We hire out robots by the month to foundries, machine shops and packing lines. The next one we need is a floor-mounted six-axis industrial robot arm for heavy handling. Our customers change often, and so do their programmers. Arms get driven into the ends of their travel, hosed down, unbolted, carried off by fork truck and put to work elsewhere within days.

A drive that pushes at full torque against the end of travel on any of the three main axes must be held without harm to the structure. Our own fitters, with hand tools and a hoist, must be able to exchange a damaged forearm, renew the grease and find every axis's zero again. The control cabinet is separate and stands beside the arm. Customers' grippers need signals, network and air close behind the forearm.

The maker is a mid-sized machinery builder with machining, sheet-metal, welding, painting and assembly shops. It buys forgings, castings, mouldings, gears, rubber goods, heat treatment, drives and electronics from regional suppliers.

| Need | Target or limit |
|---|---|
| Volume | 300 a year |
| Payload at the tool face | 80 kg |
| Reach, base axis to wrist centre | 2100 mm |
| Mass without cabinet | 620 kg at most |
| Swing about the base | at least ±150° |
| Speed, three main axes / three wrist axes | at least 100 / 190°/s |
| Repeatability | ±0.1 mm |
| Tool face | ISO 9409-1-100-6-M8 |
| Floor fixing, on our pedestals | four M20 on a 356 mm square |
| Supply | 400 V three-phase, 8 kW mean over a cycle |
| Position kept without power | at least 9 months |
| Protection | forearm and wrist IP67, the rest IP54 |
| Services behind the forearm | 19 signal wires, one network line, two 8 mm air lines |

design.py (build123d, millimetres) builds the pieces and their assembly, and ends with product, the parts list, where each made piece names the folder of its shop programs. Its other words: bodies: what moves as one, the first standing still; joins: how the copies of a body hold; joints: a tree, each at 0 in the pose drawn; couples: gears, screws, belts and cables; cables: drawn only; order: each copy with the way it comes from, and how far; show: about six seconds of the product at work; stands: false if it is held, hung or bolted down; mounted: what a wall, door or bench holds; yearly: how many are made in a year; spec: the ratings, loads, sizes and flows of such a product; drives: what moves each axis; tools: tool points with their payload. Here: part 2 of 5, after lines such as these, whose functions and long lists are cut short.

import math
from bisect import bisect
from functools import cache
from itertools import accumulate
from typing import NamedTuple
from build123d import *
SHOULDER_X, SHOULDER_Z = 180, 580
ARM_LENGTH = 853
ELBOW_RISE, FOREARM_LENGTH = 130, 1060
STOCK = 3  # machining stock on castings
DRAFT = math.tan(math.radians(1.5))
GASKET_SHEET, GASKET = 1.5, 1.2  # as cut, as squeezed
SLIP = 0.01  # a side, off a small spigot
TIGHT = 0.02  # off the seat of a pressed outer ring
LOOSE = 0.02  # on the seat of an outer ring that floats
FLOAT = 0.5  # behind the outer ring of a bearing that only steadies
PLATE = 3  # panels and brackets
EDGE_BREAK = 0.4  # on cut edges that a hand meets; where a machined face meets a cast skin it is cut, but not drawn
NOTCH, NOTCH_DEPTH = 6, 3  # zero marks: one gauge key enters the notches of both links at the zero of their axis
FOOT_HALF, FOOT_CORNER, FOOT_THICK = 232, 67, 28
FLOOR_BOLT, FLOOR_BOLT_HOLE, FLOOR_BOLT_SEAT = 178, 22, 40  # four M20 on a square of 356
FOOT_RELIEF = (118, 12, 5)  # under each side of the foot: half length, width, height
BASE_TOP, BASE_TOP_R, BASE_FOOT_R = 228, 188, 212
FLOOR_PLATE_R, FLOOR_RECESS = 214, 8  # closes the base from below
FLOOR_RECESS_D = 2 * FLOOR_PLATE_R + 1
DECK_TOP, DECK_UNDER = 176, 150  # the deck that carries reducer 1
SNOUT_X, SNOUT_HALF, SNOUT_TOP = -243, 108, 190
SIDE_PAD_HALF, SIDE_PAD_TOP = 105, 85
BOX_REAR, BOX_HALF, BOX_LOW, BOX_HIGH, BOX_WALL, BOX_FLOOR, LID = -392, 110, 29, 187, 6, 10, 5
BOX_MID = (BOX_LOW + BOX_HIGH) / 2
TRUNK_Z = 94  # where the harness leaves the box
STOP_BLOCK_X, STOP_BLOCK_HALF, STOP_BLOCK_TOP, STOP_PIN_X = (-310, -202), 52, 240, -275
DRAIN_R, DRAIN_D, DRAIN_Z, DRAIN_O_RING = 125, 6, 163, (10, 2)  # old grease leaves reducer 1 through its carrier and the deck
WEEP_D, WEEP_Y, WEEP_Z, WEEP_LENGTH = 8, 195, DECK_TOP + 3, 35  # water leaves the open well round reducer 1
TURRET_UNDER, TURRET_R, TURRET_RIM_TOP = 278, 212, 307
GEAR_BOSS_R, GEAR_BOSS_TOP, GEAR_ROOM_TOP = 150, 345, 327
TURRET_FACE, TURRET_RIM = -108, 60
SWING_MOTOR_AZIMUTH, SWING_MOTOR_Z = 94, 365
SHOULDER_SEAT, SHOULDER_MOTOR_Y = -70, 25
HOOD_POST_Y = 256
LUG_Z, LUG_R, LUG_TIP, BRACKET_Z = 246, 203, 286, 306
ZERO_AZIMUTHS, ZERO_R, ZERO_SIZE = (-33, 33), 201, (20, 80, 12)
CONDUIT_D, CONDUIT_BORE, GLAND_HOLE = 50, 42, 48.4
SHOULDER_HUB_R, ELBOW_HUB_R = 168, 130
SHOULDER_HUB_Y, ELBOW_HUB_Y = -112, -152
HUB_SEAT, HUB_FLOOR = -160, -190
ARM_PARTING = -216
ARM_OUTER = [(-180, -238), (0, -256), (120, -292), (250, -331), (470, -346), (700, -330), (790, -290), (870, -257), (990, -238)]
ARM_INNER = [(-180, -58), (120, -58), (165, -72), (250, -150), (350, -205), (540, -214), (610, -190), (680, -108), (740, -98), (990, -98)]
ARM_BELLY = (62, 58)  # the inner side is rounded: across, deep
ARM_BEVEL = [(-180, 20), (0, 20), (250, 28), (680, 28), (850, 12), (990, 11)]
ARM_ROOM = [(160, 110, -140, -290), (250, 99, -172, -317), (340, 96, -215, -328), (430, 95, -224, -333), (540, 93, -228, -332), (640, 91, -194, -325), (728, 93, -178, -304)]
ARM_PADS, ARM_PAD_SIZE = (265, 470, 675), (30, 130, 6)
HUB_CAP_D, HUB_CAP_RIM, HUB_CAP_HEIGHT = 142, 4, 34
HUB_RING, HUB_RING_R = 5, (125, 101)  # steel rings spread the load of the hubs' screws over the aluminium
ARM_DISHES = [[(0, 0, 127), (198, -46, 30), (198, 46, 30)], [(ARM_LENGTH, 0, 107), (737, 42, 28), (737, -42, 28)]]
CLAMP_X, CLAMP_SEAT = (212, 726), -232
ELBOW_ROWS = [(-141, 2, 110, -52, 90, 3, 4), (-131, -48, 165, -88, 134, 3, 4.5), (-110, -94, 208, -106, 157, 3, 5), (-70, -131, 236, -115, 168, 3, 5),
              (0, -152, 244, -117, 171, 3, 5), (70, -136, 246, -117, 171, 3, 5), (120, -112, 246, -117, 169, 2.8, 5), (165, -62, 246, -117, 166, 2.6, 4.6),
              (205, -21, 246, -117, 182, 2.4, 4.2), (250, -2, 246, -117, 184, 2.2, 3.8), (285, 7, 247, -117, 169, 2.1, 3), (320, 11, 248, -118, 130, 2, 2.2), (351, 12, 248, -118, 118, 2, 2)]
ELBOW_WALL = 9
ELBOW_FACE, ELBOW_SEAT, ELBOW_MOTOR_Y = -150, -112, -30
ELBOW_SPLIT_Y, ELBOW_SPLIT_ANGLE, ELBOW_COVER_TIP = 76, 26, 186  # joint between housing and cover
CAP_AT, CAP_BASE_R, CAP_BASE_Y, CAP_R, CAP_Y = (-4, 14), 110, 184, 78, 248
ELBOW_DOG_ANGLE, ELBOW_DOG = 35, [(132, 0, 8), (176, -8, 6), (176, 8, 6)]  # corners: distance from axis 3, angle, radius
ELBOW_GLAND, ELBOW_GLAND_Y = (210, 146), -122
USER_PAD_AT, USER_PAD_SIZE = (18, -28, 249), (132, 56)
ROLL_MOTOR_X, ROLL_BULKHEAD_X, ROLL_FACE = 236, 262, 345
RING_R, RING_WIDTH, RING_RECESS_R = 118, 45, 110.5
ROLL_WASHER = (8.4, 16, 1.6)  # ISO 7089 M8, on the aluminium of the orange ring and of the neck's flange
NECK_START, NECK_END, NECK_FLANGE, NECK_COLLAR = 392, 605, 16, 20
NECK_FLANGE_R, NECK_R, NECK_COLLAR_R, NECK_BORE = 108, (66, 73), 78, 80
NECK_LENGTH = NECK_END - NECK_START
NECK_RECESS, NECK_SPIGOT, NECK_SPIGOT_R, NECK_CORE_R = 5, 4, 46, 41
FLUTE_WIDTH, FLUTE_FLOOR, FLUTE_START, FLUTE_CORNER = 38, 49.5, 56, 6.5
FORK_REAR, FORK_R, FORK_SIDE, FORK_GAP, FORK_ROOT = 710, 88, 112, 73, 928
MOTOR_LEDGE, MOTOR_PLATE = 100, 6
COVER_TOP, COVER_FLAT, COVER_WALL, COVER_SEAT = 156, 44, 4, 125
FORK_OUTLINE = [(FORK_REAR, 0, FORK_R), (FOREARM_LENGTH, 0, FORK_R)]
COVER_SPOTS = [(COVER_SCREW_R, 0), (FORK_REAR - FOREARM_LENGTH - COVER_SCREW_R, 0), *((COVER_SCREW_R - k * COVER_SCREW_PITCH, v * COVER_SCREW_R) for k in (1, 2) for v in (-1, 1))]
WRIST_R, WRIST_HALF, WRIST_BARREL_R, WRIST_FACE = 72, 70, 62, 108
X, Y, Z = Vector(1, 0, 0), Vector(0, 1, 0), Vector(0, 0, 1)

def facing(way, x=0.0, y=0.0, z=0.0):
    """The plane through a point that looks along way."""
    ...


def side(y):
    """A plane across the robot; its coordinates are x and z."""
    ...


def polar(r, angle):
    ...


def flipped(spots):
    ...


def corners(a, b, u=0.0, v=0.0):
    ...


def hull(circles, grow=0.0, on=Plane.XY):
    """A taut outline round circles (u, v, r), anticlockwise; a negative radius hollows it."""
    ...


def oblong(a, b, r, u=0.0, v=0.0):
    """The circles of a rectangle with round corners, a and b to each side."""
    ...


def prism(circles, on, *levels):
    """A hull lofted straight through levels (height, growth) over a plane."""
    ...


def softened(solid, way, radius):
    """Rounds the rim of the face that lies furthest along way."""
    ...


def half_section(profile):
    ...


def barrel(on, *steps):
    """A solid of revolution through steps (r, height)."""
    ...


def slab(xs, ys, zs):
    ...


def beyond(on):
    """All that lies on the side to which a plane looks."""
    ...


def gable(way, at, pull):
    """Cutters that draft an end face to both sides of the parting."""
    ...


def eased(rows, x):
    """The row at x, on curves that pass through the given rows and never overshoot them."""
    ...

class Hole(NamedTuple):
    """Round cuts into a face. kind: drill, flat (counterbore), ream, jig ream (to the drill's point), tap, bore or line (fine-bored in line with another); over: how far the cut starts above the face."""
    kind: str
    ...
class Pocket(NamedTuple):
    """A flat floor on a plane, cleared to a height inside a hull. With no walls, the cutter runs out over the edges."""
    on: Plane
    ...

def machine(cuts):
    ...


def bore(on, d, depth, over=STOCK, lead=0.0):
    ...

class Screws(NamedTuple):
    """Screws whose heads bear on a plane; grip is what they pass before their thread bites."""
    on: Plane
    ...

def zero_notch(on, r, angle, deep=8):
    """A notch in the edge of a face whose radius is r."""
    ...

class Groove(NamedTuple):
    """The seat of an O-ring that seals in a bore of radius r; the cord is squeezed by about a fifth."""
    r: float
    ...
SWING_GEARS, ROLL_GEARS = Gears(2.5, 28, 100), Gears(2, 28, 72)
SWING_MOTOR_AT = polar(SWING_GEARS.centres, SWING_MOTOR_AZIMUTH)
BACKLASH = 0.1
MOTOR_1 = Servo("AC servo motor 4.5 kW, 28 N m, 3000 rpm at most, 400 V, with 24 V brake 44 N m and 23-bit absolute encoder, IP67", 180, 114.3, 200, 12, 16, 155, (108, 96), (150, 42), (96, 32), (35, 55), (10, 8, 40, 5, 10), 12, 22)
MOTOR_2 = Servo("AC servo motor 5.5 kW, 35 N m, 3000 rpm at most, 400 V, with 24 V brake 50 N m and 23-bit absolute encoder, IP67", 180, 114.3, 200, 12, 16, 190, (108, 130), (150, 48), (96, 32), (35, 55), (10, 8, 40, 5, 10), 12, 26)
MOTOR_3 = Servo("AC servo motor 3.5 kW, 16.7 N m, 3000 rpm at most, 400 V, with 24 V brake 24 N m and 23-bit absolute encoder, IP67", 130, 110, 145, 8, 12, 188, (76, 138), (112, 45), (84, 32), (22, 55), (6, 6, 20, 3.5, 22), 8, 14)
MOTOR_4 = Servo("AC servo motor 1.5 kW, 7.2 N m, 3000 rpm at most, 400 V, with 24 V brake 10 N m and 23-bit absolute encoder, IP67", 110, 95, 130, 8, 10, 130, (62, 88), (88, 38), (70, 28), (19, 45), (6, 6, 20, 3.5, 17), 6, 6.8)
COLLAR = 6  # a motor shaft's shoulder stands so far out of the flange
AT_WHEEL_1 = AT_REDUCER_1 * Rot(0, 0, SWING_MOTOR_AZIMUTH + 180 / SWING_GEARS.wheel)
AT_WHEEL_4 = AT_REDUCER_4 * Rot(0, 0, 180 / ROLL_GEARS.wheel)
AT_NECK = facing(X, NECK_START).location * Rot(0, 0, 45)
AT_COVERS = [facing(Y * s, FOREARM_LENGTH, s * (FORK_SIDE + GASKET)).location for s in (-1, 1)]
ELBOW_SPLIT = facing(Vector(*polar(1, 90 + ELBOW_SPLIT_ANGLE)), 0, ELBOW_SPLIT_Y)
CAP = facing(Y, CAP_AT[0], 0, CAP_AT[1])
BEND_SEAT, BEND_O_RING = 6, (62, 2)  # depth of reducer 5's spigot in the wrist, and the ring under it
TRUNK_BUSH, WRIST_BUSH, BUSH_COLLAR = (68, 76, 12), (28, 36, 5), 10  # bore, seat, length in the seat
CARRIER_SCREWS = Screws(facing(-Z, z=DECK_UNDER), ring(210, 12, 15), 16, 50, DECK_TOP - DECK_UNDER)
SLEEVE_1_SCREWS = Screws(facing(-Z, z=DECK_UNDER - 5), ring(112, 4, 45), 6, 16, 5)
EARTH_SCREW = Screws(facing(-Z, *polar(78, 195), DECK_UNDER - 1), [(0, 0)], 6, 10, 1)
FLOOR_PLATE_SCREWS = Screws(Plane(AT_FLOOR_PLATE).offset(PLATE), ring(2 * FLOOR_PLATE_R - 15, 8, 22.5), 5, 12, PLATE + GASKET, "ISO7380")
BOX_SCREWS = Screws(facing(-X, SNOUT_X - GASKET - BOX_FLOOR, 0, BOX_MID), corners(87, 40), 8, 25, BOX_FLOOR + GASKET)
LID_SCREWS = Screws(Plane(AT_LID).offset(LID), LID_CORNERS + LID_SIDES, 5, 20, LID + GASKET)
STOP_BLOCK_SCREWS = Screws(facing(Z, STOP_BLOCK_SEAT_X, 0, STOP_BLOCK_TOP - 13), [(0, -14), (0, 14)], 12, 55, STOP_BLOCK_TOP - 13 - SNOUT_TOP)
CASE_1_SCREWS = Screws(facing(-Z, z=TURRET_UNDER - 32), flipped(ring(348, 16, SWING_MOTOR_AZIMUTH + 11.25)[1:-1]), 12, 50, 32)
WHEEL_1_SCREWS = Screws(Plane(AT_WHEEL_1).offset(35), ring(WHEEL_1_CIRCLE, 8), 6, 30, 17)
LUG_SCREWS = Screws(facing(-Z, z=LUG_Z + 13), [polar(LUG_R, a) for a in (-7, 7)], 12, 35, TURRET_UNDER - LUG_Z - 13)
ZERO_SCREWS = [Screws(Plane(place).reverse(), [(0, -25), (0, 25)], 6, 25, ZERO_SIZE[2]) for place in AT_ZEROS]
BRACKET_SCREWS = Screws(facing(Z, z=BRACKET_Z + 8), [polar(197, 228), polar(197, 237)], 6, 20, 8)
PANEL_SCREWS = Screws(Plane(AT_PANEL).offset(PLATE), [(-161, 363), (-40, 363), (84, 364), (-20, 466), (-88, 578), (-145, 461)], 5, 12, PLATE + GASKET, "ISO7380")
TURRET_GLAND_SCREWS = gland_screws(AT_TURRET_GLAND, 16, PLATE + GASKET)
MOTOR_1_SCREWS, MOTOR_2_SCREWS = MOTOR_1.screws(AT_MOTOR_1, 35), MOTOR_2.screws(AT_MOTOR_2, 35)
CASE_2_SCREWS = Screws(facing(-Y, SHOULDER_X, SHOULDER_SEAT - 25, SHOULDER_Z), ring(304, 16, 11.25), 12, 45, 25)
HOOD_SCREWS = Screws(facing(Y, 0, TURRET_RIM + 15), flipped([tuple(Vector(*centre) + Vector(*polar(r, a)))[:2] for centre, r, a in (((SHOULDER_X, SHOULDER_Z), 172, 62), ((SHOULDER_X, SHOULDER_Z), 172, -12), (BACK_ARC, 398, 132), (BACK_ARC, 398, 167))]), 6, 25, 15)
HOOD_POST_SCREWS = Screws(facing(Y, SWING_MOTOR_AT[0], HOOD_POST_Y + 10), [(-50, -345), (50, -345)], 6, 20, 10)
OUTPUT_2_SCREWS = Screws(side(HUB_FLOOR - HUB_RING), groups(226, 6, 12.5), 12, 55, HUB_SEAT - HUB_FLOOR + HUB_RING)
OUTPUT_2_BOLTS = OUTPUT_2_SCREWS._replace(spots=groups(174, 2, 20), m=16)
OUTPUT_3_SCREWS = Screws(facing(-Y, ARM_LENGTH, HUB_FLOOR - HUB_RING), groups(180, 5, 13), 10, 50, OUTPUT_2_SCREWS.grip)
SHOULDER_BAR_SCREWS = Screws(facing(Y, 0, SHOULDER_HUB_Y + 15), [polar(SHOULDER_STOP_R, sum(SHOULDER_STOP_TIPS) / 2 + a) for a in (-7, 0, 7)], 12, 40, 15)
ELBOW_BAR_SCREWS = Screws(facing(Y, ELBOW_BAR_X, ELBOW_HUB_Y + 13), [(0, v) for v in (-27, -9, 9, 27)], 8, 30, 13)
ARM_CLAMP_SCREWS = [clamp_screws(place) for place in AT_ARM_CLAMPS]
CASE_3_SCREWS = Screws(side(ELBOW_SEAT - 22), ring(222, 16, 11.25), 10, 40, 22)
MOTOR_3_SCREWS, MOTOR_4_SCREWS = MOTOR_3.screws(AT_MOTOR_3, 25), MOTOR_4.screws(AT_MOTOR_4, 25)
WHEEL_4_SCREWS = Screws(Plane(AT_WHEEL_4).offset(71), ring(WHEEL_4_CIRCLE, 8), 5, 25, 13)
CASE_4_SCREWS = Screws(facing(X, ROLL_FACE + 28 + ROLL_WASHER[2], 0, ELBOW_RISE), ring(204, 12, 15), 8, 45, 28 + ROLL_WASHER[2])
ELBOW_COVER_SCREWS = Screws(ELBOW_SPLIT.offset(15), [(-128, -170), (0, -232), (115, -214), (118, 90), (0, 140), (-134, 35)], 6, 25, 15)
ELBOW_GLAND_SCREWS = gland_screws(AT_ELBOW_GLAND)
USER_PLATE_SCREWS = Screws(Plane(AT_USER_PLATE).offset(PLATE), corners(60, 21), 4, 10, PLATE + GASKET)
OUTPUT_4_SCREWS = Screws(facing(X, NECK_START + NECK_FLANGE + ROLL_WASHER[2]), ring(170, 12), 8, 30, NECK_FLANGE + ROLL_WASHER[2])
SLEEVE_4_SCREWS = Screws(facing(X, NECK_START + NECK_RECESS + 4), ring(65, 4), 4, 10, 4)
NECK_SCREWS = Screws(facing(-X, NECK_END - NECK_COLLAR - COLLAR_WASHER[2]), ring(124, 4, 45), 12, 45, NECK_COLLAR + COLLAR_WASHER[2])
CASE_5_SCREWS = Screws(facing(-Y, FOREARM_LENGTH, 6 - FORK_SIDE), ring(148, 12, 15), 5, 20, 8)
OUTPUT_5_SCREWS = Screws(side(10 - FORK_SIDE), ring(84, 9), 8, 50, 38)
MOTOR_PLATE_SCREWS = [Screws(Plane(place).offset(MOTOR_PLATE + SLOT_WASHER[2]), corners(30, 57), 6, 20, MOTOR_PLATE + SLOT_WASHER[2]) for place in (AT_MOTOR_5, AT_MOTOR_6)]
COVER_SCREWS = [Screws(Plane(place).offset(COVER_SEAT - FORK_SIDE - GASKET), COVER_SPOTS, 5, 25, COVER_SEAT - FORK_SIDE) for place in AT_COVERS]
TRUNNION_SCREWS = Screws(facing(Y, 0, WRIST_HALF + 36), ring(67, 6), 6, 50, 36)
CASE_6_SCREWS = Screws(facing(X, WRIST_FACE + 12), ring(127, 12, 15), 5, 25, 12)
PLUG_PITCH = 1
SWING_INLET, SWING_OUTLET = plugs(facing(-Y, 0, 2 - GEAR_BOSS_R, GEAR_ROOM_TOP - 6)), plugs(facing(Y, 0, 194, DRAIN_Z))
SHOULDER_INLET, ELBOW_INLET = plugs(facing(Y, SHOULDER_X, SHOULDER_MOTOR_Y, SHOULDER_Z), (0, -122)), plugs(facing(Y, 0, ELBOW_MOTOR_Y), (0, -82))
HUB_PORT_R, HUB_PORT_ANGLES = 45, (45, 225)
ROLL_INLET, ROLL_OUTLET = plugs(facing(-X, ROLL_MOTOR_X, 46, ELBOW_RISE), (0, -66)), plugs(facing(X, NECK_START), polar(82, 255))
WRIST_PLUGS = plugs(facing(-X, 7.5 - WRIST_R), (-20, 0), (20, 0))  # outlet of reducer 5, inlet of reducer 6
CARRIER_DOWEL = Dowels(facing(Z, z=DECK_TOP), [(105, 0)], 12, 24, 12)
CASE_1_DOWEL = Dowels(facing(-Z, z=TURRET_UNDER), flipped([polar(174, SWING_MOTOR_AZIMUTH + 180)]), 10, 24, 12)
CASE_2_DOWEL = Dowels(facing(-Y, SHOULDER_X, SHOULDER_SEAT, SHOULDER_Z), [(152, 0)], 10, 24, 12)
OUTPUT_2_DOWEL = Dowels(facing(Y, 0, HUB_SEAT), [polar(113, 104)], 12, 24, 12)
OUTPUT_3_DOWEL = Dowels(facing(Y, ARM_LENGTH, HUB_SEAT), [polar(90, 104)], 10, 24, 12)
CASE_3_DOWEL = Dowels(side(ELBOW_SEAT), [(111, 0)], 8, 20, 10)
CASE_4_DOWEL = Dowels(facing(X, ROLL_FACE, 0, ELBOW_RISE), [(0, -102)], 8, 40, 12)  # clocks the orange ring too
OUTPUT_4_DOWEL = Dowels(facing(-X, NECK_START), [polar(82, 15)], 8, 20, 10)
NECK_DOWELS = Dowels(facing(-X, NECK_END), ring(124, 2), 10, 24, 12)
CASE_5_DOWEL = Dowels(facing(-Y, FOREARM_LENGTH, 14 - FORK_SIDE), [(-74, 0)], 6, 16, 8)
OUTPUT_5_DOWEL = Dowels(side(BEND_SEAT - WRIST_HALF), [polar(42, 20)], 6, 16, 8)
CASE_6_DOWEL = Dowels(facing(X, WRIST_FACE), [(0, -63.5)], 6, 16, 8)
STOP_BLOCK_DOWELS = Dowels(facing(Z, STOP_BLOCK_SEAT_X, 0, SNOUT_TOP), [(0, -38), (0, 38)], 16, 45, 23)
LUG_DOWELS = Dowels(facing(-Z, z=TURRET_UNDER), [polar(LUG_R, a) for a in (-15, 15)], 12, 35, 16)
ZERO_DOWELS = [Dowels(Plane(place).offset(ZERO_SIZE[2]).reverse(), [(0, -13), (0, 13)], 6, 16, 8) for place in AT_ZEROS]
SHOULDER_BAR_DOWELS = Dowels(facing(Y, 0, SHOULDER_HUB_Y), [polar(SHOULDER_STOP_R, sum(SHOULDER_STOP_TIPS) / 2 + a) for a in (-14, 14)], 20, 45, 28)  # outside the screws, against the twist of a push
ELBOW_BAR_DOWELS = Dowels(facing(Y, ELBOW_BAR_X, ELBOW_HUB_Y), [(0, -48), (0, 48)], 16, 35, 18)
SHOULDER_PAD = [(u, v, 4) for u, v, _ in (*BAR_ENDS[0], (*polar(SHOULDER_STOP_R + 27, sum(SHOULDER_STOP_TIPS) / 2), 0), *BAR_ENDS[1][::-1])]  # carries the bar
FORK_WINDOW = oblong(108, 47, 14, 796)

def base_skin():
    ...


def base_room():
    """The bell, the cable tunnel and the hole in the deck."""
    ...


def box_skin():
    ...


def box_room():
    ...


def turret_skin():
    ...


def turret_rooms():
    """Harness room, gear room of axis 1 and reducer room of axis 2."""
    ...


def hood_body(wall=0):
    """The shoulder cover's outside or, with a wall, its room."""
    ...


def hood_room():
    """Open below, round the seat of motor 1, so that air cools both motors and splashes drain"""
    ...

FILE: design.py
@cache
def arm_skin():
    plan = hull([(0, 0, SHOULDER_HUB_R), (325, -608, -500), (680, -503, -400), (ARM_LENGTH, 0, ELBOW_HUB_R), (680, 503, -400), (325, 608, -500)])
    tip = min(plan.edges(), key=lambda e: e.center().X).length / 2 / plan.length
    spots = [(plan.position_at(tip + k / 120), plan.tangent_at(tip + k / 120)) for k in range(61)]
    inner, outer, bevel = (lambda x, rows=rows: eased(rows, x)[1] for rows in (ARM_INNER, ARM_OUTER, ARM_BEVEL))
    drawn = lambda y: abs(y - ARM_PARTING) * DRAFT

    def level(rule):
        """An outline of the arm; rule gives its y and how far it stands in at each x."""
        points = [(q.X, y, round(q.Y, 3)) for p, t in spots for y, inset in [rule(p.X)] for q in [p + Vector(-t.Y, t.X) * inset]]
        steps = [abs(points[k][2]) for k in (1, -2)]
        return Wire([Edge.make_spline([(x, y, s * z) for x, y, z in points], [Z * -s * steps[0], Z * s * steps[1]], parameters=list(range(61)), scale=False) for s in (1, -1)])

    def belly(angle):
        return level(lambda x: (y := inner(x) + 5 - ARM_BELLY[1] * (1 - math.cos(math.radians(angle))), drawn(max(y, ARM_PARTING)) + ARM_BELLY[0] * (1 - math.sin(math.radians(angle)))))

    def brow(up, inward):
        return level(lambda x: (y := outer(x) + up * bevel(x), drawn(y) * 0.6 + inward * bevel(x)))

    round_side, round_brow = [belly(a) for a in (0, 18, 36, 54, 70, 84)], [brow(1.1, 0), brow(0.88, 0.07), brow(0.68, 0.22)]
    inside, outside = level(lambda x: (-30, ARM_BELLY[0] + 4)), level(lambda x: (-400, 1.45 * bevel(x) + 2))
    widest, past = level(lambda x: (min(ARM_PARTING, inner(x) - ARM_BELLY[1]), 0)), brow(-0.45, 1.45)
    bands = [[inside, round_side[0]], round_side, [round_side[-1], widest], [widest, round_brow[0]], round_brow, [round_brow[-1], past], [past, outside]]
    hide = Solid(Shell([Face(inside), Face(outside), *(face for band in bands for face in Shell.make_loft(band).faces())]))
    edge = lambda rows: Edge.make_spline([(*eased(rows, x), -200) for x in range(-180, 991, 30)])
    a, b = edge(ARM_OUTER), edge(ARM_INNER)
    profile = Face(Wire([a, Edge.make_line(a @ 1, b @ 1), b, Edge.make_line(b @ 0, a @ 0)]))
    with BuildPart() as part:
        add(hide)
        extrude(profile, 400, dir=Z, mode=Mode.INTERSECT)
        add([slab((-200, 400), (SHOULDER_HUB_Y + STOCK, 0), (-200, 200)), slab((560, 1000), (ELBOW_HUB_Y + STOCK, 0), (-200, 200))], mode=Mode.SUBTRACT)
        add(prism(SHOULDER_PAD, facing(Y), (-160, 3), (SHOULDER_HUB_Y + STOCK, 0)))
        add(barrel(facing(-Y), (144, 100), (142, -HUB_SEAT - 15), (127, -HUB_SEAT - 15), (127, -HUB_SEAT - STOCK)), mode=Mode.SUBTRACT)
        add(barrel(facing(-Y, ARM_LENGTH), (100, 140), (99, -HUB_SEAT - STOCK)), mode=Mode.SUBTRACT)
        long, wide, high = ARM_PAD_SIZE
        for x in ARM_PADS:
            on = Plane((x, outer(x), 0), Vector(long, outer(x + long / 2) - outer(x - long / 2), 0), Vector(outer(x + long / 2) - outer(x - long / 2), -long, 0))
            add(prism(oblong(long / 2, wide / 2, 3), on, (-3, 2), (high, -0.5)))
    return part.part


@cache
def arm_room():
    """The two dished hubs and the cable tunnel between them."""
    sections = [hull([(w - 54, y0 - 54, 54), (54 - w, y0 - 54, 54), (42 - w, y1 + 42, 42), (w - 42, y1 + 42, 42)], on=Plane((x, 0, 0), Z, -X)) for x, w, y0, y1 in ARM_ROOM]
    with BuildPart() as part:
        add(Solid.make_loft(sections))
        add(prism(SHOULDER_PAD, facing(Y), (-154, -1), (SHOULDER_HUB_Y, 9)), mode=Mode.SUBTRACT)
        for dish, x in zip(ARM_DISHES, (0, ARM_LENGTH)):
            add(softened(prism(dish, side(0), (-HUB_FLOOR + 2, 0), (380, 5)), Y, 3))
            add(barrel(facing(-Y, x), (HUB_CAP_D / 2 - STOCK - 1, 140), (HUB_CAP_D / 2 - STOCK, 200)))
        for p in (p for screws in ARM_CLAMP_SCREWS for p in screws.points):
            add(barrel(facing(-Y, p.X, 0, p.Z), (16, 100), (11, -CLAMP_SEAT + 2)), mode=Mode.SUBTRACT)
    return part.part


def elbow_section(x, z0, z1, y0, y1, n0, n1):
    """One outline across the elbow: two full arches that lean in from the parting."""
    z, half, edges = (z0 + z1) / 2, (z1 - z0) / 2, []
    for high, power in ((y0, n0), (y1, n1)):
        lean = abs(high) * DRAFT * min((power - 2) * 2, 2)
        turns = [k * math.pi / 400 for k in range(401)]
        rise = [abs(math.sin(t)) ** (2 / power) if 0 < k < 400 else 0 for k, t in enumerate(turns)]
        fine = [Vector(x, high * r, z + (half - lean * r) * math.copysign(abs(math.cos(t)) ** (2 / power), math.cos(t))) for t, r in zip(turns, rise)]
        run = [0, *accumulate((b - a).length for a, b in zip(fine, fine[1:]))]
        spots = [(bisect(run, s := run[-1] * k / 16) - 1, s) for k in range(1, 16)]
        points = [fine[0], *(fine[i] + (fine[i + 1] - fine[i]) * ((s - run[i]) / (run[i + 1] - run[i])) for i, s in spots), fine[-1]]
        ways = [Vector(0, way * high, -lean).normalized() * (run[-1] / 16) for way in (1, -1)]
        edges.append(Edge.make_spline(points, ways, parameters=list(range(17)), scale=False))
    return Wire(edges)


@cache
def elbow_body(wall=0):
    """The flowing body of housing and cover or, with a wall, its room."""
    first, last = ELBOW_ROWS[0][0], ROLL_MOTOR_X - STOCK if wall else ELBOW_ROWS[-1][0]
    sections = []
    for t in (k / 24 for k in range(25)):
        x = first + (last - wall - first) * 1.6 * t * t / (t + 0.6)  # closer together round the back
        row, ahead = eased(ELBOW_ROWS, x), eased(ELBOW_ROWS, x + 1)
        slopes = [b - a for a, b in zip(row[1:5], ahead[1:5])]
        inset = [wall * (math.hypot(1, s) - abs(s) * (1 if s * way < 0 else -1)) * way for s, way in zip(slopes, (1, -1, 1, -1))]
        sections.append(elbow_section(x + wall, *(v + d for v, d in zip(row[1:5], inset)), *row[5:]))
    return Solid.make_loft(sections) - gable(-X, -first - wall - 0.2, Y)


@cache
def elbow_skin():
    ux, uy, uz = USER_PAD_AT
    with BuildPart() as part:
        add(elbow_body())
        add([beyond(ELBOW_SPLIT.offset(STOCK)), *gable(X, ROLL_FACE + STOCK + 2, Y)], mode=Mode.SUBTRACT)
        add(barrel(facing(-Y), (ELBOW_HUB_R + 3, 10), (ELBOW_HUB_R - 1, -ELBOW_FACE + STOCK)))
        add(barrel(facing(-Y, ELBOW_GLAND[0], 0, ELBOW_GLAND[1]), (56, 80), (44, -ELBOW_GLAND_Y + STOCK)))
        add(prism(oblong(USER_PAD_SIZE[0] / 2 + 2, 14, 4, ux, uz - 12), side(0), (-2, 2.5), (USER_PAD_SIZE[1] + 2, 0.8)))
        add(prism([(*polar(r, ELBOW_DOG_ANGLE + a), corner) for r, a, corner in ELBOW_DOG], side(0), (90, 1.5), (-ELBOW_FACE - 3, 0)))  # stop dog
    return part.part


@cache
def elbow_rooms():
    """Motor room, gear room of axis 4 and reducer room of axis 3."""
    ux, uy, uz = USER_PAD_AT
    axis4 = facing(X, 0, 0, ELBOW_RISE)
    with BuildPart() as motors:
        add(elbow_body(ELBOW_WALL))
        add(prism([(0, 0, 116), (-200, 30, 20), (-200, -220, 20), (50, -220, 20)], side(0), (-ELBOW_MOTOR_Y - STOCK, 0), (200, 26)), mode=Mode.SUBTRACT)
        add([*elbow_posts(-40, STOCK), slab((120, 300), (160, 250), (-200, 300))], mode=Mode.SUBTRACT)
        add([prism([(y, ELBOW_RISE - 2 + s * z, r) for y, z, r in ((84, 87, 14), (126, 73, 12))], facing(X), (ROLL_MOTOR_X - 12, 0), (292, -1.5)) for s in (-1, 1)])  # lighten the front wall
        add(barrel(facing(-Y, ELBOW_GLAND[0], 0, ELBOW_GLAND[1]), (19, 60), (19, -ELBOW_GLAND_Y + 9)))
    with BuildPart() as gears:
        add(barrel(axis4, (24, ROLL_MOTOR_X - 9), (24, ROLL_BULKHEAD_X), (88, ROLL_BULKHEAD_X, 4), (88, ROLL_FACE + 9)))
        add(barrel(facing(X, 0, ROLL_GEARS.centres, ELBOW_RISE), (44, ROLL_MOTOR_X - 9), (44, ROLL_BULKHEAD_X - 4), (37, ROLL_BULKHEAD_X + 3), (37, 297, 5)))
    with BuildPart() as reducer:
        add(barrel(facing(Y), (117, ELBOW_FACE - 9), (117, ELBOW_SEAT - STOCK), (98, ELBOW_SEAT - STOCK), (98, -97), (104, -91), (104, -55, 8), (52, -55), (52, ELBOW_MOTOR_Y + 9)))
    return motors.part, gears.part, reducer.part


def elbow_posts(low, high):
    """Bosses for the cover's screws, square to the joint."""
    return [barrel(Plane(ELBOW_SPLIT.from_local_coords(p), z_dir=ELBOW_SPLIT.z_dir), (12, low), (12, high)) for p in ELBOW_COVER_SCREWS.spots]


@cache
def elbow_cover_skin():
    with BuildPart() as part:
        add(elbow_body())
        add(softened(barrel(CAP, (CAP_BASE_R + 3, 110), (CAP_BASE_R, CAP_BASE_Y)), Y, 6))
        add(softened(barrel(CAP, (CAP_BASE_R - 12, CAP_BASE_Y - 9), (CAP_R + 6, CAP_Y)), Y, 9))
        add([beyond(ELBOW_SPLIT.offset(GASKET - STOCK).reverse()), beyond(Plane((ELBOW_COVER_TIP, 160, 0), Z, (1, 0.1, 0)))], mode=Mode.SUBTRACT)
    return part.part


@cache
def elbow_cover_room():
    with BuildPart() as part:
        add(elbow_body(ELBOW_WALL - 3))
        add(barrel(CAP, (CAP_BASE_R - 7, 100), (CAP_BASE_R - 7, CAP_BASE_Y - 6, 3), (CAP_BASE_R - 19, CAP_BASE_Y - 6), (CAP_R + 1, CAP_Y - 6, 5)))
        add([*elbow_posts(-9, 120), slab((ELBOW_COVER_TIP - 24, 400), (0, 300), (-200, 300))], mode=Mode.SUBTRACT)
    return part.part


@cache
def neck_skin():
    """About z, from the reducer's face."""
    collar = NECK_LENGTH - NECK_COLLAR
    with BuildPart() as part:
        with BuildSketch(Plane.XZ) as section:
            Polygon((0, -2 * STOCK), (NECK_FLANGE_R + STOCK, -2 * STOCK), (NECK_FLANGE_R + STOCK, NECK_FLANGE + 2), (NECK_R[0], NECK_FLANGE + 8), (NECK_R[1], collar - 6), (NECK_COLLAR_R, collar + 1),
                    (NECK_COLLAR_R, NECK_LENGTH + 3 * STOCK), (0, NECK_LENGTH + 3 * STOCK), align=None)
            fillet(section.vertices().filter_by(lambda v: abs(v.X - NECK_R[0]) < 0.1), 6)
        revolve(axis=Axis.Z)
        add([*gable(-Z, STOCK + 2, X), *gable(Z, NECK_LENGTH + STOCK + 4.5, X)], mode=Mode.SUBTRACT)
    return part.part


def neck_room():
    return barrel(Plane.XY, (NECK_BORE / 2 - 3, -12), (NECK_BORE / 2 - 3, 22), (NECK_CORE_R, 28), (NECK_CORE_R, NECK_LENGTH - 32), (NECK_BORE / 2 - 3, NECK_LENGTH - 26), (NECK_BORE / 2 - 3, NECK_LENGTH + 14))


@cache
def fork_skin():
    out = FORK_SIDE + STOCK
    with BuildPart() as part:
        add(prism(FORK_OUTLINE, side(0), (-out, 0), (0, 2.6), (out, 0)))
        add(barrel(facing(X), (NECK_COLLAR_R, NECK_END - STOCK - 2), (NECK_COLLAR_R, NECK_END + 8), (FORK_R - 1, FORK_REAR - 10)))
        add(gable(-X, STOCK + 1 - NECK_END, Y), mode=Mode.SUBTRACT)
    return part.part


@cache
def fork_rooms():
    """The motor room with its windows, and the gap between the cheeks with its two bores."""
    with BuildPart() as motors:
        add(softened(softened(prism([(FORK_REAR + 8, 0, 70), (780, -40, 40), (FORK_ROOT - 32, -60, 20), (FORK_ROOT - 32, 60, 20), (780, 40, 40)], side(0), (-88, 0), (88, 0)), Y, 15), -Y, 15))
        add(prism(FORK_WINDOW, side(0), (-FORK_SIDE - 9, 0), (FORK_SIDE + 9, 0)))
        add(barrel(facing(X), (NECK_BORE / 2 - 3, NECK_END - 14), (NECK_BORE / 2 - 3, 680)))
    with BuildPart() as gap:
        add(prism(oblong(130, FORK_GAP, 14, FORK_ROOT + 130), Plane.XY, (-110, 0), (110, 0)))
        add(barrel(facing(Y, FOREARM_LENGTH), (63, -FORK_SIDE - 9), (63, 0), (44, 0), (44, FORK_SIDE + 9)))
    return motors.part, gap.part


COVER_SHAPE, COVER_HEIGHT = [(u - FOREARM_LENGTH, v, r) for u, v, r in FORK_OUTLINE], COVER_TOP - FORK_SIDE - GASKET


def cover_body(wall=0):
    """A forearm cover's outside or, with a wall, its room; on z = 0 with its front end round the origin."""
    solid = prism(COVER_SHAPE, Plane.XY, (-STOCK - bool(wall), -wall * 1.7), (10 - wall * 0.5, -0.5 - wall * 1.7), (COVER_HEIGHT - wall, COVER_FLAT - FORK_R - wall * 0.4))
    return solid.fillet(14 - wall, [e for e in solid.edges() if e.bounding_box().min.Z > 5 and e.bounding_box().size.Z < 0.1])


@cache
def cover_room():
    with BuildPart() as part:
        add(cover_body(COVER_WALL))
        add([barrel(facing(Z, *p), (9.5, -9), (11, COVER_HEIGHT)) for p in COVER_SPOTS], mode=Mode.SUBTRACT)
    return part.part


@cache
def wrist_skin():
    end = WRIST_HALF + STOCK
    with BuildPart() as part:
        add(barrel(facing(Y), (WRIST_R, -end - 2), (WRIST_R, -52), (WRIST_R - 5, -44), (WRIST_R - 5, 44), (WRIST_R, 52), (WRIST_R, end + 2)))
        add(barrel(facing(X), (WRIST_BARREL_R, 0), (WRIST_BARREL_R, WRIST_FACE - 27), (WRIST_HALF, WRIST_FACE - 21), (WRIST_HALF, WRIST_FACE + STOCK + 2)))
        add([*gable(Y, end + 1, Z), *gable(-Y, end + 1, Z), *gable(X, WRIST_FACE + STOCK + 1, Z)], mode=Mode.SUBTRACT)
    return part.part


@cache
def wrist_room():
    """The bevel gears' room."""
    with BuildPart() as part:
        add(barrel(facing(Y), (30, -WRIST_HALF - 12), (30, -40), (54, -40, 10), (54, 42, 10), (25, 42), (25, WRIST_HALF + 12)))
        add(barrel(facing(X), (34, 0), (34, 44), (47, 57), (47, WRIST_FACE + 12)))
    return part.part


# ---------------------------------------------------------------- what is cut from each casting, in its link's frame
def open_face(on, a, b, u=0.0, v=0.0, height=9.0, cutter=63):
    return Pocket(on, oblong(a, b, cutter / 2 + 2, u, v), height, False, cutter)


def bored_in_line(on, d, depth):
    """A through bore that is roughed from its own face, and finished from the far side together with the seat there."""
    return [bore(on, d - 0.6, depth, 0, 1.3), Hole("line", on.offset(-depth).reverse(), [(0, 0)], d, depth + 0.5)]


def plug_hole(plug, through, over=0):
    return [*([plug.sunk(over, 16)] if over else []), plug.tapped(through)._replace(fine=PLUG_PITCH)]


FORK_PAD_HOLES = [Hole("tap", facing(Y * s, 0, s * (FOOT_HALF - 5.5), 56), [(x * (SIDE_PAD_HALF - 24), 0) for x in (-1, 1)], 12, 20, over=2) for s in (-1, 1)]
FLOOR_HOLES = Screws(facing(Z, z=FOOT_THICK - 2), corners(FLOOR_BOLT, FLOOR_BOLT), 20, 0, FOOT_THICK - 2)
FOOT_CUTS = [
    open_face(facing(-Z), 290, 275, -10), bore(facing(-Z), FLOOR_RECESS_D, FLOOR_RECESS), FLOOR_PLATE_SCREWS.tapped(),
    Hole("drill", facing(-Z), flipped(FLOOR_HOLES.spots), FLOOR_BOLT_HOLE, FOOT_THICK + 1, through=True),
    Hole("ream", facing(-Z), [(FLOOR_BOLT + 34, v * 112) for v in (-1, 1)], 12, 16, lead=EDGE_BREAK)]  # dowels in the floor
BASE_CUTS = [
    bore(facing(-Z, z=DECK_UNDER), 250, 0), CARRIER_SCREWS.clear(), SLEEVE_1_SCREWS.tapped(), EARTH_SCREW.tapped(),
    Hole("bore", facing(Z, z=BASE_TOP), [(0, 0)], 2 * BASE_TOP_R + 6, 0, 6),
    bore(facing(Z, z=DECK_TOP), 328, 0), CARRIER_DOWEL.seats(), *(zero_notch(facing(Z, z=BASE_TOP), BASE_TOP_R, azimuth) for azimuth in ZERO_AZIMUTHS),
    Hole("flat", facing(Z, z=DECK_TOP), [(0, DRAIN_R)], DRAIN_O_RING[0] + 2 * DRAIN_O_RING[1], 0.8 * DRAIN_O_RING[1]), Hole("drill", facing(Z, z=DECK_TOP), [(0, DRAIN_R)], DRAIN_D, DECK_TOP - DRAIN_Z + 1),
    *plug_hole(SWING_OUTLET, 11, 4), Hole("drill", SWING_OUTLET.on, [(0, 0)], DRAIN_D + 2, SWING_OUTLET.on.origin.Y - DRAIN_R + 5),
    Hole("drill", facing(Y, 0, WEEP_Y, WEEP_Z), [(0, 0)], WEEP_D, WEEP_LENGTH),
    *(Pocket(facing(-Z, z=FOOT_RELIEF[2]), oblong(FOOT_RELIEF[0], FOOT_RELIEF[1], 11, 0, s * FOOT_HALF), FOOT_RELIEF[2] + 1, True) for s in (-1, 1)),
    bore(facing(Z, z=DECK_TOP), 96, DECK_TOP - DECK_UNDER + 1, lead=1),
    Pocket(facing(Z, z=SNOUT_TOP), oblong(36, STOP_BLOCK_HALF + 12, 11, -232), 9, True), STOP_BLOCK_SCREWS.tapped(), STOP_BLOCK_DOWELS.seats(),
    FLOOR_HOLES.sunk(30, FLOOR_BOLT_SEAT),
    open_face(facing(-X, SNOUT_X, 0, 96), 160, 140, height=20), BOX_SCREWS.tapped(),
    *FORK_PAD_HOLES]
BOX_CUTS = [
    open_face(facing(X, SNOUT_X - GASKET, 0, BOX_MID), 155, 125), bore(facing(X, SNOUT_X - GASKET, 0, TRUNK_Z), TRUNK_BUSH[1], BOX_FLOOR + 3, 0),
    open_face(facing(-X, BOX_REAR, 0, BOX_MID), 155, 125), LID_SCREWS.tapped(), BOX_SCREWS.sunk(3), BOX_SCREWS.clear()]
TURRET_CUTS = [
    open_face(facing(-Z, z=TURRET_UNDER), 275, 260, 10), bore(facing(-Z, z=TURRET_UNDER), 320, 15, lead=1),
    bore(facing(-Z, z=GEAR_ROOM_TOP), 125 + LOOSE, 13 + FLOAT, lead=0.5), bore(facing(-Z, z=GEAR_ROOM_TOP + 13 + FLOAT), 114, 2 - FLOAT, 0),
    bore(facing(-Z, z=GEAR_ROOM_TOP + 15), 100, 10, 0, 0.5), bore(facing(-Z, z=GEAR_ROOM_TOP + 25), 84, 12, 0),
    *(screws.tapped() for screws in (CASE_1_SCREWS, LUG_SCREWS, *ZERO_SCREWS)), *(dowels.seats() for dowels in (CASE_1_DOWEL, LUG_DOWELS, *ZERO_DOWELS)),
    Pocket(side(TURRET_FACE), [(-168, 360, 11), (104, 360, 11), (104, 420, 11), (-84, 590, 16), (-168, 480, 16)], 9), PANEL_SCREWS.tapped(), TURRET_GLAND_SCREWS.tapped(), *plug_hole(SWING_INLET, 16, 4),
    bore(facing(-Y, SHOULDER_X, SHOULDER_SEAT, SHOULDER_Z), 326, 0, 42), bore(facing(-Y, SHOULDER_X, SHOULDER_SEAT, SHOULDER_Z), 284, 32, 0, 1), CASE_2_SCREWS.tapped(),
    CASE_2_DOWEL.seats(), zero_notch(facing(-Y, SHOULDER_X, TURRET_FACE, SHOULDER_Z), 171, 0),
    Pocket(facing(Y, 0, TURRET_RIM), [(-200, -364, 11), (-200, -775, 11), (375, -775, 11), (375, -364, 11), (130, -364, 11), (105, -385, -12), (-128, -385, -12), (-153, -364, 11)], 6), HOOD_SCREWS.tapped(),
    bore(facing(Y, SHOULDER_X, SHOULDER_MOTOR_Y, SHOULDER_Z), 268, 0), bore(facing(Y, SHOULDER_X, SHOULDER_MOTOR_Y, SHOULDER_Z), MOTOR_2.pilot, 34, 0, 0.5),
    MOTOR_2_SCREWS.tapped(), *plug_hole(SHOULDER_INLET, 37),
    Pocket(facing(Z, z=SWING_MOTOR_Z), oblong(116, 99, 9, SWING_MOTOR_AT[0], 174), 12, cutter=16), bore(facing(Z, *SWING_MOTOR_AT, SWING_MOTOR_Z), MOTOR_1.pilot, 10, 0, 0.5),
    MOTOR_1_SCREWS.tapped(),
    Pocket(facing(Z, z=BRACKET_Z), [(*BRACKET_SCREWS.spots[1], 14), (*BRACKET_SCREWS.spots[0], 14), (-190, -141, 9), (-170, -170, 9)], 8, True, 16), BRACKET_SCREWS.tapped()]
POST_CUTS = [open_face(facing(Y, SWING_MOTOR_AT[0], HOOD_POST_Y, 342), 116, 46, cutter=20), HOOD_POST_SCREWS.tapped()]
HOOD_CUTS = [
    open_face(facing(-Y, 85, TURRET_RIM + GASKET, 540), 325, 270),
    Hole("flat", facing(-Y, 0, HOOD_POST_Y), [(p.X, p.Z) for p in HOOD_POST_SCREWS.points], 26, 0, 3), HOOD_SCREWS.clear(back=True),
    HOOD_POST_SCREWS.sunk(50, 13), HOOD_POST_SCREWS.clear()]

ARM_CUTS = [
    open_face(facing(Y, 40, SHOULDER_HUB_Y), 250, 210, cutter=20), open_face(facing(Y, 815, ELBOW_HUB_Y), 215, 175, cutter=20),
    bore(facing(Y, 0, HUB_SEAT + 12), 292, 0, 37), bore(facing(Y, 0, HUB_SEAT + 12), 260, 12, 0, 1), bore(facing(Y, ARM_LENGTH, ELBOW_HUB_Y), 204, ELBOW_HUB_Y - HUB_SEAT, 0, 1),
    *(cut for x in (0, ARM_LENGTH) for cut in (bore(facing(Y, x, HUB_SEAT), HUB_CAP_D + 8.4, HUB_CAP_RIM + GASKET, 0), bore(facing(Y, x, HUB_SEAT - HUB_CAP_RIM - GASKET), HUB_CAP_D, 28, 0, 1))),
    *(bore(facing(-Y, x, HUB_FLOOR), 2 * r + 1, 0) for x, r in zip((0, ARM_LENGTH), HUB_RING_R)),
    zero_notch(facing(Y, 0, SHOULDER_HUB_Y), SHOULDER_HUB_R - 3, 90), zero_notch(facing(Y, ARM_LENGTH, ELBOW_HUB_Y), ELBOW_HUB_R - 2, -90),
    *(bore(facing(-Y, p.X, CLAMP_SEAT, p.Z), 30, 0) for screws in ARM_CLAMP_SCREWS for p in screws.points)]
ARM_HOLES = [*(screws.clear(back=True)._replace(depth=screws.grip - HUB_RING + 1) for screws in (OUTPUT_2_SCREWS, OUTPUT_2_BOLTS, OUTPUT_3_SCREWS)),
             SHOULDER_BAR_SCREWS.tapped(), ELBOW_BAR_SCREWS.tapped(24), *(screws.tapped() for screws in ARM_CLAMP_SCREWS),
             *(dowels.seats()._replace(kind="jig ream") for dowels in (OUTPUT_2_DOWEL, OUTPUT_3_DOWEL, SHOULDER_BAR_DOWELS)), ELBOW_BAR_DOWELS.seats()._replace(depth=22, through=True)]
ELBOW_CUTS = [
    bore(side(ELBOW_FACE), 2 * ELBOW_HUB_R + 4, 0, 4), bore(side(ELBOW_SEAT), 239, 0, 40), bore(side(ELBOW_SEAT), 202, 20, 0, 1), CASE_3_SCREWS.tapped(),
    CASE_3_DOWEL.seats(), zero_notch(side(ELBOW_FACE), ELBOW_HUB_R - 1, 180),
    bore(facing(-Y, ELBOW_GLAND[0], ELBOW_GLAND_Y, ELBOW_GLAND[1]), 96, 0, 4), bore(facing(-Y, ELBOW_GLAND[0], ELBOW_GLAND_Y, ELBOW_GLAND[1]), GLAND_HOLE, 45, 0, 1), ELBOW_GLAND_SCREWS.tapped(),
    bore(facing(Y, 0, ELBOW_MOTOR_Y), 184, 0), bore(facing(Y, 0, ELBOW_MOTOR_Y), MOTOR_3.pilot, 26, 0, 0.5), MOTOR_3_SCREWS.tapped(), *plug_hole(ELBOW_INLET, 28),
    bore(facing(X, ROLL_FACE, 0, ELBOW_RISE), 2 * RING_R + 14, 0, 7), bore(facing(X, ROLL_FACE, 0, ELBOW_RISE), 182, 46, 0, 1), CASE_4_SCREWS.tapped(), CASE_4_DOWEL.seats(),
    *(bore(facing(X, ROLL_BULKHEAD_X - x, 0, ELBOW_RISE), d, deep, over, lead) for x, d, deep, over, lead in ((0, 85 + LOOSE, 12 + FLOAT, 1, 0.5), (12 + FLOAT, 78, 2 - FLOAT, 0, 0), (14, 68, 8, 0, 0.5), (22, 53, 9, 0, 0))),
    Pocket(facing(-X, ROLL_MOTOR_X, ROLL_GEARS.centres, ELBOW_RISE), oblong(57, 57, 11), 84, True), bore(facing(-X, ROLL_MOTOR_X, ROLL_GEARS.centres, ELBOW_RISE), MOTOR_4.pilot, 10, 0, 0.5),
    *plug_hole(ROLL_INLET, 29, 4),
    open_face(facing(Z, *USER_PAD_AT), 84, 46, cutter=20), Pocket(facing(Z, *USER_PAD_AT).offset(-32), oblong(53, 15, 9), 33, True, 16), USER_PLATE_SCREWS.tapped(),
    open_face(ELBOW_SPLIT, 260, 240, 50, -46, 6), ELBOW_COVER_SCREWS.tapped()]
ELBOW_HOLES = [MOTOR_4_SCREWS.tapped()]
ELBOW_COVER_CUTS = [open_face(ELBOW_SPLIT.offset(GASKET).reverse(), 240, 240, 30, 46, 6), ELBOW_COVER_SCREWS.clear(back=True), ELBOW_COVER_SCREWS.sunk(110, 16)]
FLUTE_END = NECK_LENGTH - NECK_COLLAR
FLUTE = [(FLUTE_START + FLUTE_CORNER - FLUTE_END, 0, FLUTE_CORNER), *((-u, s * (FLUTE_WIDTH / 2 - FLUTE_CORNER), FLUTE_CORNER) for u, s in ((FLUTE_CORNER, -1), (FLUTE_CORNER, 1)))]  # widens toward its screw
FLUTES = [Pocket(Plane((*polar(FLUTE_FLOOR, a), FLUTE_END), Z, polar(1, a)), FLUTE, 33, True, 12) for a in range(0, 360, 90)]
NECK_CUTS = [*FLUTES, OUTPUT_4_SCREWS.within(AT_NECK).clear(back=True), NECK_SCREWS.within(AT_NECK).clear(back=True)._replace(depth=NECK_COLLAR + 1), OUTPUT_4_DOWEL.within(AT_NECK).seats(), NECK_DOWELS.within(AT_NECK).sockets(),
             ROLL_OUTLET.within(AT_NECK).clear(back=True)._replace(d=16, depth=NECK_FLANGE + 8), zero_notch(facing(-Z), NECK_FLANGE_R, -45)]
FORK_CUTS = [
    *(open_face(facing(Y * s, 885, s * FORK_SIDE), 305, 130) for s in (-1, 1)),
    *(Pocket(facing(Y * s, 796, s * MOTOR_LEDGE), oblong(114, 67, 11), 13, True) for s in (-1, 1)),
    bore(facing(-Y, FOREARM_LENGTH, 14 - FORK_SIDE), 162.4, 0, 15), bore(facing(-Y, FOREARM_LENGTH, 14 - FORK_SIDE), 133, 26, 0, 1), CASE_5_SCREWS.tapped(), CASE_5_DOWEL.seats(),
    *bored_in_line(facing(Y, FOREARM_LENGTH, FORK_SIDE), 100, FORK_SIDE - FORK_GAP + 1),  # H7: the outer ring of the wrist's bearing slides in it
    Pocket(facing(Z, FOREARM_LENGTH, FORK_GAP, FORK_R - NOTCH_DEPTH), [(0, v, NOTCH / 2) for v in (-3, 8)], 8, True, NOTCH - 1),
    *(screws.tapped(15) for screws in MOTOR_PLATE_SCREWS), COVER_SCREWS[0]._replace(spots=COVER_SPOTS[1:]).tapped(), COVER_SCREWS[1].tapped(),
    bore(facing(-X, NECK_END), 2 * NECK_COLLAR_R + 4, 0, 7), bore(facing(-X, NECK_END), 2 * NECK_SPIGOT_R, NECK_SPIGOT + PLATE + GASKET, 0, 0.5), NECK_SCREWS.tapped(), NECK_DOWELS.seats()]
COVER_CUTS = [open_face(facing(-Z, -175), 305, 130), COVER_SCREWS[1].within(AT_COVERS[1]).clear(back=True), COVER_SCREWS[1].within(AT_COVERS[1]).sunk(16, 11)]
WRIST_CUTS = [
    *(bore(facing(Y * s, 0, s * WRIST_HALF), 2 * WRIST_R + 4, 0, 6) for s in (-1, 1)),
    bore(side(-WRIST_HALF), 104, BEND_SEAT, 0, 1), bore(side(BEND_SEAT - WRIST_HALF), BEND_O_RING[0] + 2 * BEND_O_RING[1], 0.8 * BEND_O_RING[1], 0), OUTPUT_5_SCREWS.tapped(), OUTPUT_5_DOWEL.seats(),
    *bored_in_line(facing(Y, 0, WRIST_HALF), 56, 30), TRUNNION_SCREWS.tapped(), zero_notch(facing(Y, 0, WRIST_HALF), WRIST_R, -90),
    bore(facing(X, WRIST_FACE), 2 * WRIST_HALF + 4, 0, 6), bore(facing(X, WRIST_FACE), 100, 39, 0, 1), CASE_6_SCREWS.tapped(), CASE_6_DOWEL.seats(),
    zero_notch(facing(X, WRIST_FACE), WRIST_HALF, 90), *plug_hole(WRIST_PLUGS, 14, 4)]


@cache
def casting(name):
    """A casting as it comes to the machines: its skin less its cores."""
    skin, rooms = {"base": (base_skin, base_room), "box": (box_skin, box_room), "cover": (cover_body, cover_room), "turret": (turret_skin, turret_rooms), "hood": (hood_body, hood_room), "arm": (arm_skin, arm_room), "elbow": (elbow_skin, elbow_rooms),
                   "elbow cover": (elbow_cover_skin, elbow_cover_room), "neck": (neck_skin, neck_room), "fork": (fork_skin, fork_rooms), "wrist": (wrist_skin, wrist_room)}[name]
    with BuildPart() as part:
        add(skin())
        for room in rooms() if isinstance(rooms(), tuple) else [rooms()]:
            add(room, mode=Mode.SUBTRACT)
    return part.part


def machined(blank, cuts):
    with BuildPart() as part:
        add(blank)
        machine(cuts)
    return part.part


def make_base():
    return machined(casting("base"), FOOT_CUTS + BASE_CUTS)


def make_connector_box():
    return machined(casting("box"), BOX_CUTS)


def make_turret():
    return machined(casting("turret"), TURRET_CUTS + POST_CUTS)


@cache
def make_shoulder_cover():
    return machined(casting("hood"), HOOD_CUTS)


def make_upper_arm():
    return machined(casting("arm"), ARM_CUTS + ARM_HOLES)


def make_elbow_housing():
    return machined(casting("elbow"), ELBOW_CUTS + ELBOW_HOLES)


@cache
def make_elbow_cover():
    return machined(casting("elbow cover"), ELBOW_COVER_CUTS)


def make_forearm_fork():
    return machined(casting("fork"), FORK_CUTS)


@cache
def make_forearm_cover():
    return machined(casting("cover"), COVER_CUTS)


def make_wrist_housing():
    return machined(casting("wrist"), WRIST_CUTS)


# What the lathe leaves at the neck's ends, (r, z): the flange with its pilot, and the collar with its spigot.
NECK_REAR = [(NECK_BORE / 2, 28), (NECK_BORE / 2, NECK_RECESS + 1), (72, NECK_RECESS + 1), (72, 0, 0.5), (NECK_FLANGE_R, 0, 1), (NECK_FLANGE_R, 20)]
NECK_FRONT = [(NECK_BORE / 2, NECK_LENGTH - 32), (NECK_BORE / 2, NECK_LENGTH + NECK_SPIGOT), (NECK_SPIGOT_R - SLIP, NECK_LENGTH + NECK_SPIGOT, 0.5), (NECK_SPIGOT_R - SLIP, NECK_LENGTH), (NECK_COLLAR_R + 0.5, NECK_LENGTH)]
NECK_BOLT_FACE, NECK_STEP = 75, 6.8  # the face for the flange's screws begins at this radius, so far under the cast skin
NECK_EDGES = [(NECK_FLANGE_R, NECK_FLANGE), (NECK_BOLT_FACE, NECK_FLANGE + NECK_STEP)]
NECK_WASTE = [[*NECK_REAR, (120, 20), (120, -12), (30, -12), (30, 28)], [*NECK_FRONT, (NECK_FRONT[-1][0], NECK_LENGTH + 16), (30, NECK_LENGTH + 16), (30, NECK_LENGTH - 32)],
              [(NECK_BOLT_FACE, NECK_FLANGE), (120, NECK_FLANGE), (120, NECK_FLANGE + 12), (NECK_BOLT_FACE, NECK_FLANGE + 12)],
              *([(r - EDGE_BREAK - 1, z + 1), (r + 1, z - EDGE_BREAK - 1), (r + 1, z + 1)] for r, z in NECK_EDGES)]


def make_forearm_neck():
    with BuildPart() as part:
        add(casting("neck"))
        for profile in NECK_WASTE:
            revolve(half_section(profile), Axis.Z, mode=Mode.SUBTRACT)
        machine(NECK_CUTS)
    return part.part


# ---------------------------------------------------------------- turned pieces: half sections (r, z, chamfer)
def round_piece(profile, cuts=()):
    with BuildPart() as part:
        revolve(half_section(profile), Axis.Z)
        machine(cuts)
    return part.part


def tooth_outline(module, teeth, backlash=BACKLASH):
    """Involute teeth of 20 degrees, the first one on +x, with round roots."""
    pitch = module * teeth / 2
    base, tip, root = pitch * math.cos(math.radians(20)), pitch + module, pitch - 1.25 * module
    roll = lambda r: math.sqrt(max(r * r / base / base - 1, 0))
    involute = lambda r: math.degrees(roll(r) - math.atan(roll(r)))
    half = lambda r: math.degrees((math.pi * module / 2 - backlash) / 2 / pitch) + involute(pitch) - involute(r)
    low = max(base, root + 0.18 * module)
    flank = [low + (tip - low) * k / 4 for k in range(5)]
    edges = []
    for k in range(teeth):
        a, b = k * 360 / teeth, (k + 1) * 360 / teeth
        edges += [Edge.make_spline([polar(r, a - half(r)) for r in flank]), Edge.make_three_point_arc(polar(tip, a - half(tip)), polar(tip, a), polar(tip, a + half(tip))),
                  Edge.make_spline([polar(r, a + half(r)) for r in flank[::-1]]),
                  Edge.make_three_point_arc(polar(low, a + half(low)), polar(root, (a + b) / 2), polar(low, b - half(low)))]
    return Face(Wire(edges))


def tip_r(gears, teeth):
    return gears.module * (teeth / 2 + 1)


def gear(profile, module, teeth, span, cuts=(), keyway=None):
    with BuildPart() as part:
        revolve(half_section(profile), Axis.Z)
        gaps = Face(Wire.make_circle(module * teeth / 2 + 9), [tooth_outline(module, teeth).outer_wire()])
        extrude(gaps.moved(Pos(0, 0, span[0])), span[1] - span[0], dir=Z, mode=Mode.SUBTRACT)
        if keyway:
            add(slab((0, keyway[1]), (-keyway[0] / 2, keyway[0] / 2), (-200, 200)), mode=Mode.SUBTRACT)
        machine(cuts)
    return part.part


def keyway(shaft_d, key):
    """Width of the slot in a hub, and how far from the axis it ends (DIN 6885)."""
    return key[0], shaft_d / 2 + key[1] - key[3] + 0.3


PINION_1_TEETH, WHEEL_1_TEETH, PINION_4_TEETH, WHEEL_4_TEETH = (43, 71), (18, 43), (29, 53), (58, 78)
R1P, R1W, R4P, R4W = (tip_r(g, n) for g in (SWING_GEARS, ROLL_GEARS) for n in (g.pinion, g.wheel))
PINION_1 = [(17.51, COLLAR, 0.5), (28, COLLAR, 1), (28, 43, 1), (R1P, 43, 0.5), (R1P, 71, 0.5), (23, 71, 0.5), (23, 56), (17.51, 56)]
PINION_4 = [(9.51, COLLAR, 0.5), (18, COLLAR, 1), (18, 29, 1), (R4P, 29, 0.5), (R4P, 53, 0.5), (13.5, 53, 0.5), (13.5, 46), (9.51, 46)]
WHEEL_1 = [(44, 18, 0.5), (R1W, 18, 0.5), (R1W, 43, 0.5), (53, 43, 1), (53, 49), (50.01, 49), (50.01, 62, 1), (44, 62, 0.5)]
WHEEL_4 = [(28, 58, 0.5), (R4W, 58, 0.5), (R4W, 78, 0.5), (35, 78, 1), (35, 85), (32.51, 85), (32.51, 95, 1), (28, 95, 0.5)]
WHEEL_1_CUTS = [WHEEL_1_SCREWS.within(AT_WHEEL_1).sunk(9), WHEEL_1_SCREWS.within(AT_WHEEL_1).clear()._replace(kind="flat", depth=WHEEL_1_SCREWS.grip + 0.5)]
WHEEL_4_CUTS = [WHEEL_4_SCREWS.within(AT_WHEEL_4).sunk(8), WHEEL_4_SCREWS.within(AT_WHEEL_4).clear()]


def make_swing_pinion():
    return gear(PINION_1, SWING_GEARS.module, SWING_GEARS.pinion, PINION_1_TEETH, keyway=keyway(MOTOR_1.shaft[0], MOTOR_1.key))


def make_swing_centre_gear():
    return gear(WHEEL_1, SWING_GEARS.module, SWING_GEARS.wheel, WHEEL_1_TEETH, WHEEL_1_CUTS)


def make_roll_pinion():
    return gear(PINION_4, ROLL_GEARS.module, ROLL_GEARS.pinion, PINION_4_TEETH, keyway=keyway(MOTOR_4.shaft[0], MOTOR_4.key))


def make_roll_centre_gear():
    return gear(WHEEL_4, ROLL_GEARS.module, ROLL_GEARS.wheel, WHEEL_4_TEETH, WHEEL_4_CUTS)


def seal_lead(r, z):
    """The end of a shaft at z, tapered 17 degrees so that it opens a seal's lip."""
    return [(r, z - 5), (r - 1.5, z)]


AT_SLEEVE_1, AT_SLEEVE_4 = Pos(0, 0, DECK_UNDER), facing(-X, NECK_START + NECK_RECESS).location
SLEEVE_1_GROOVE, SLEEVE_4_GROOVE = Groove(40.1, 30, 2, 0.12), Groove(25.05, 20, 2, 0.07)  # keep the grease in the reducers' bores
SLEEVE_1 = [(36, -5, 1.5), (64, -5, 0.5), (64, 0), (SLEEVE_1_GROOVE.land, 0), *SLEEVE_1_GROOVE.profile, *seal_lead(SLEEVE_1_GROOVE.land, 214), (36, 214, 1)]
SLEEVE_4 = [(21.5, -4, 1.5), (38, -4, 0.5), (38, 0), (SLEEVE_4_GROOVE.land, 0), *SLEEVE_4_GROOVE.profile, *seal_lead(SLEEVE_4_GROOVE.land, 167), (21.5, 167, 1)]
SLEEVE_1_CUTS, SLEEVE_4_CUTS = [SLEEVE_1_SCREWS.within(AT_SLEEVE_1).clear()], [SLEEVE_4_SCREWS.within(AT_SLEEVE_4).clear()]


def make_swing_sleeve():
    return round_piece(SLEEVE_1, SLEEVE_1_CUTS)


def make_roll_sleeve():
    return round_piece(SLEEVE_4, SLEEVE_4_CUTS)


HUB_CAP_HOLLOW = bore(facing(-Z), 128, 24, 0)
HUB_CAP = [(0, HUB_CAP_HEIGHT), (0, 0), (HUB_CAP_D / 2 + 4, 0, 0.5), (HUB_CAP_D / 2 + 4, HUB_CAP_RIM), (HUB_CAP_D / 2 - 0.05, HUB_CAP_RIM), (HUB_CAP_D / 2 - 0.05, HUB_CAP_HEIGHT, 1.5)]
HUB_CAP_PORT = Hole("tap", facing(Z, z=HUB_CAP_HEIGHT), [(HUB_PORT_R, 0)], 10, 12, fine=PLUG_PITCH)


def make_hub_cap():
    return round_piece(HUB_CAP, [HUB_CAP_PORT, HUB_CAP_HOLLOW])


AT_RING = facing(X, ROLL_FACE, 0, ELBOW_RISE).location
RING = [(111.05, 0.3, 0.5), (RING_R, 0.3, 0.8), (RING_R, RING_WIDTH, 0.8), (RING_RECESS_R, RING_WIDTH, 0.5), (RING_RECESS_R, 28), (91.8, 28), (91.8, 20), (111.05, 20)]
RING_CUTS = [CASE_4_SCREWS.within(AT_RING)._replace(grip=8 + ROLL_WASHER[2]).clear(), CASE_4_DOWEL.within(AT_RING).through(28)._replace(depth=9), zero_notch(facing(Z, z=RING_WIDTH), RING_R, 90, 6)]


def make_orange_ring():
    return round_piece(RING, RING_CUTS)


STOP_PIN = [(0, -30), (10.02, -30, 1), (10.02, 0), (13, 0), (13, 24, 1), (0, 24)]


def make_stop_pin():
    return round_piece(STOP_PIN)


AT_TRUNNION = facing(Y).location  # this and the next two pieces lie about axis 5, with z from the wrist centre
BEVEL_SEAT_R, TRUNNION_GROOVE = (42 - TIGHT) / 2, Groove(28, 64, 2)
BEVEL_SEAL_Z, BEVEL_BEARINGS_Z = 46.5, (55, 102)
BEVEL_GAP = (BEVEL_BEARINGS_Z[0] + 12, BEVEL_BEARINGS_Z[1])  # between the two bearings
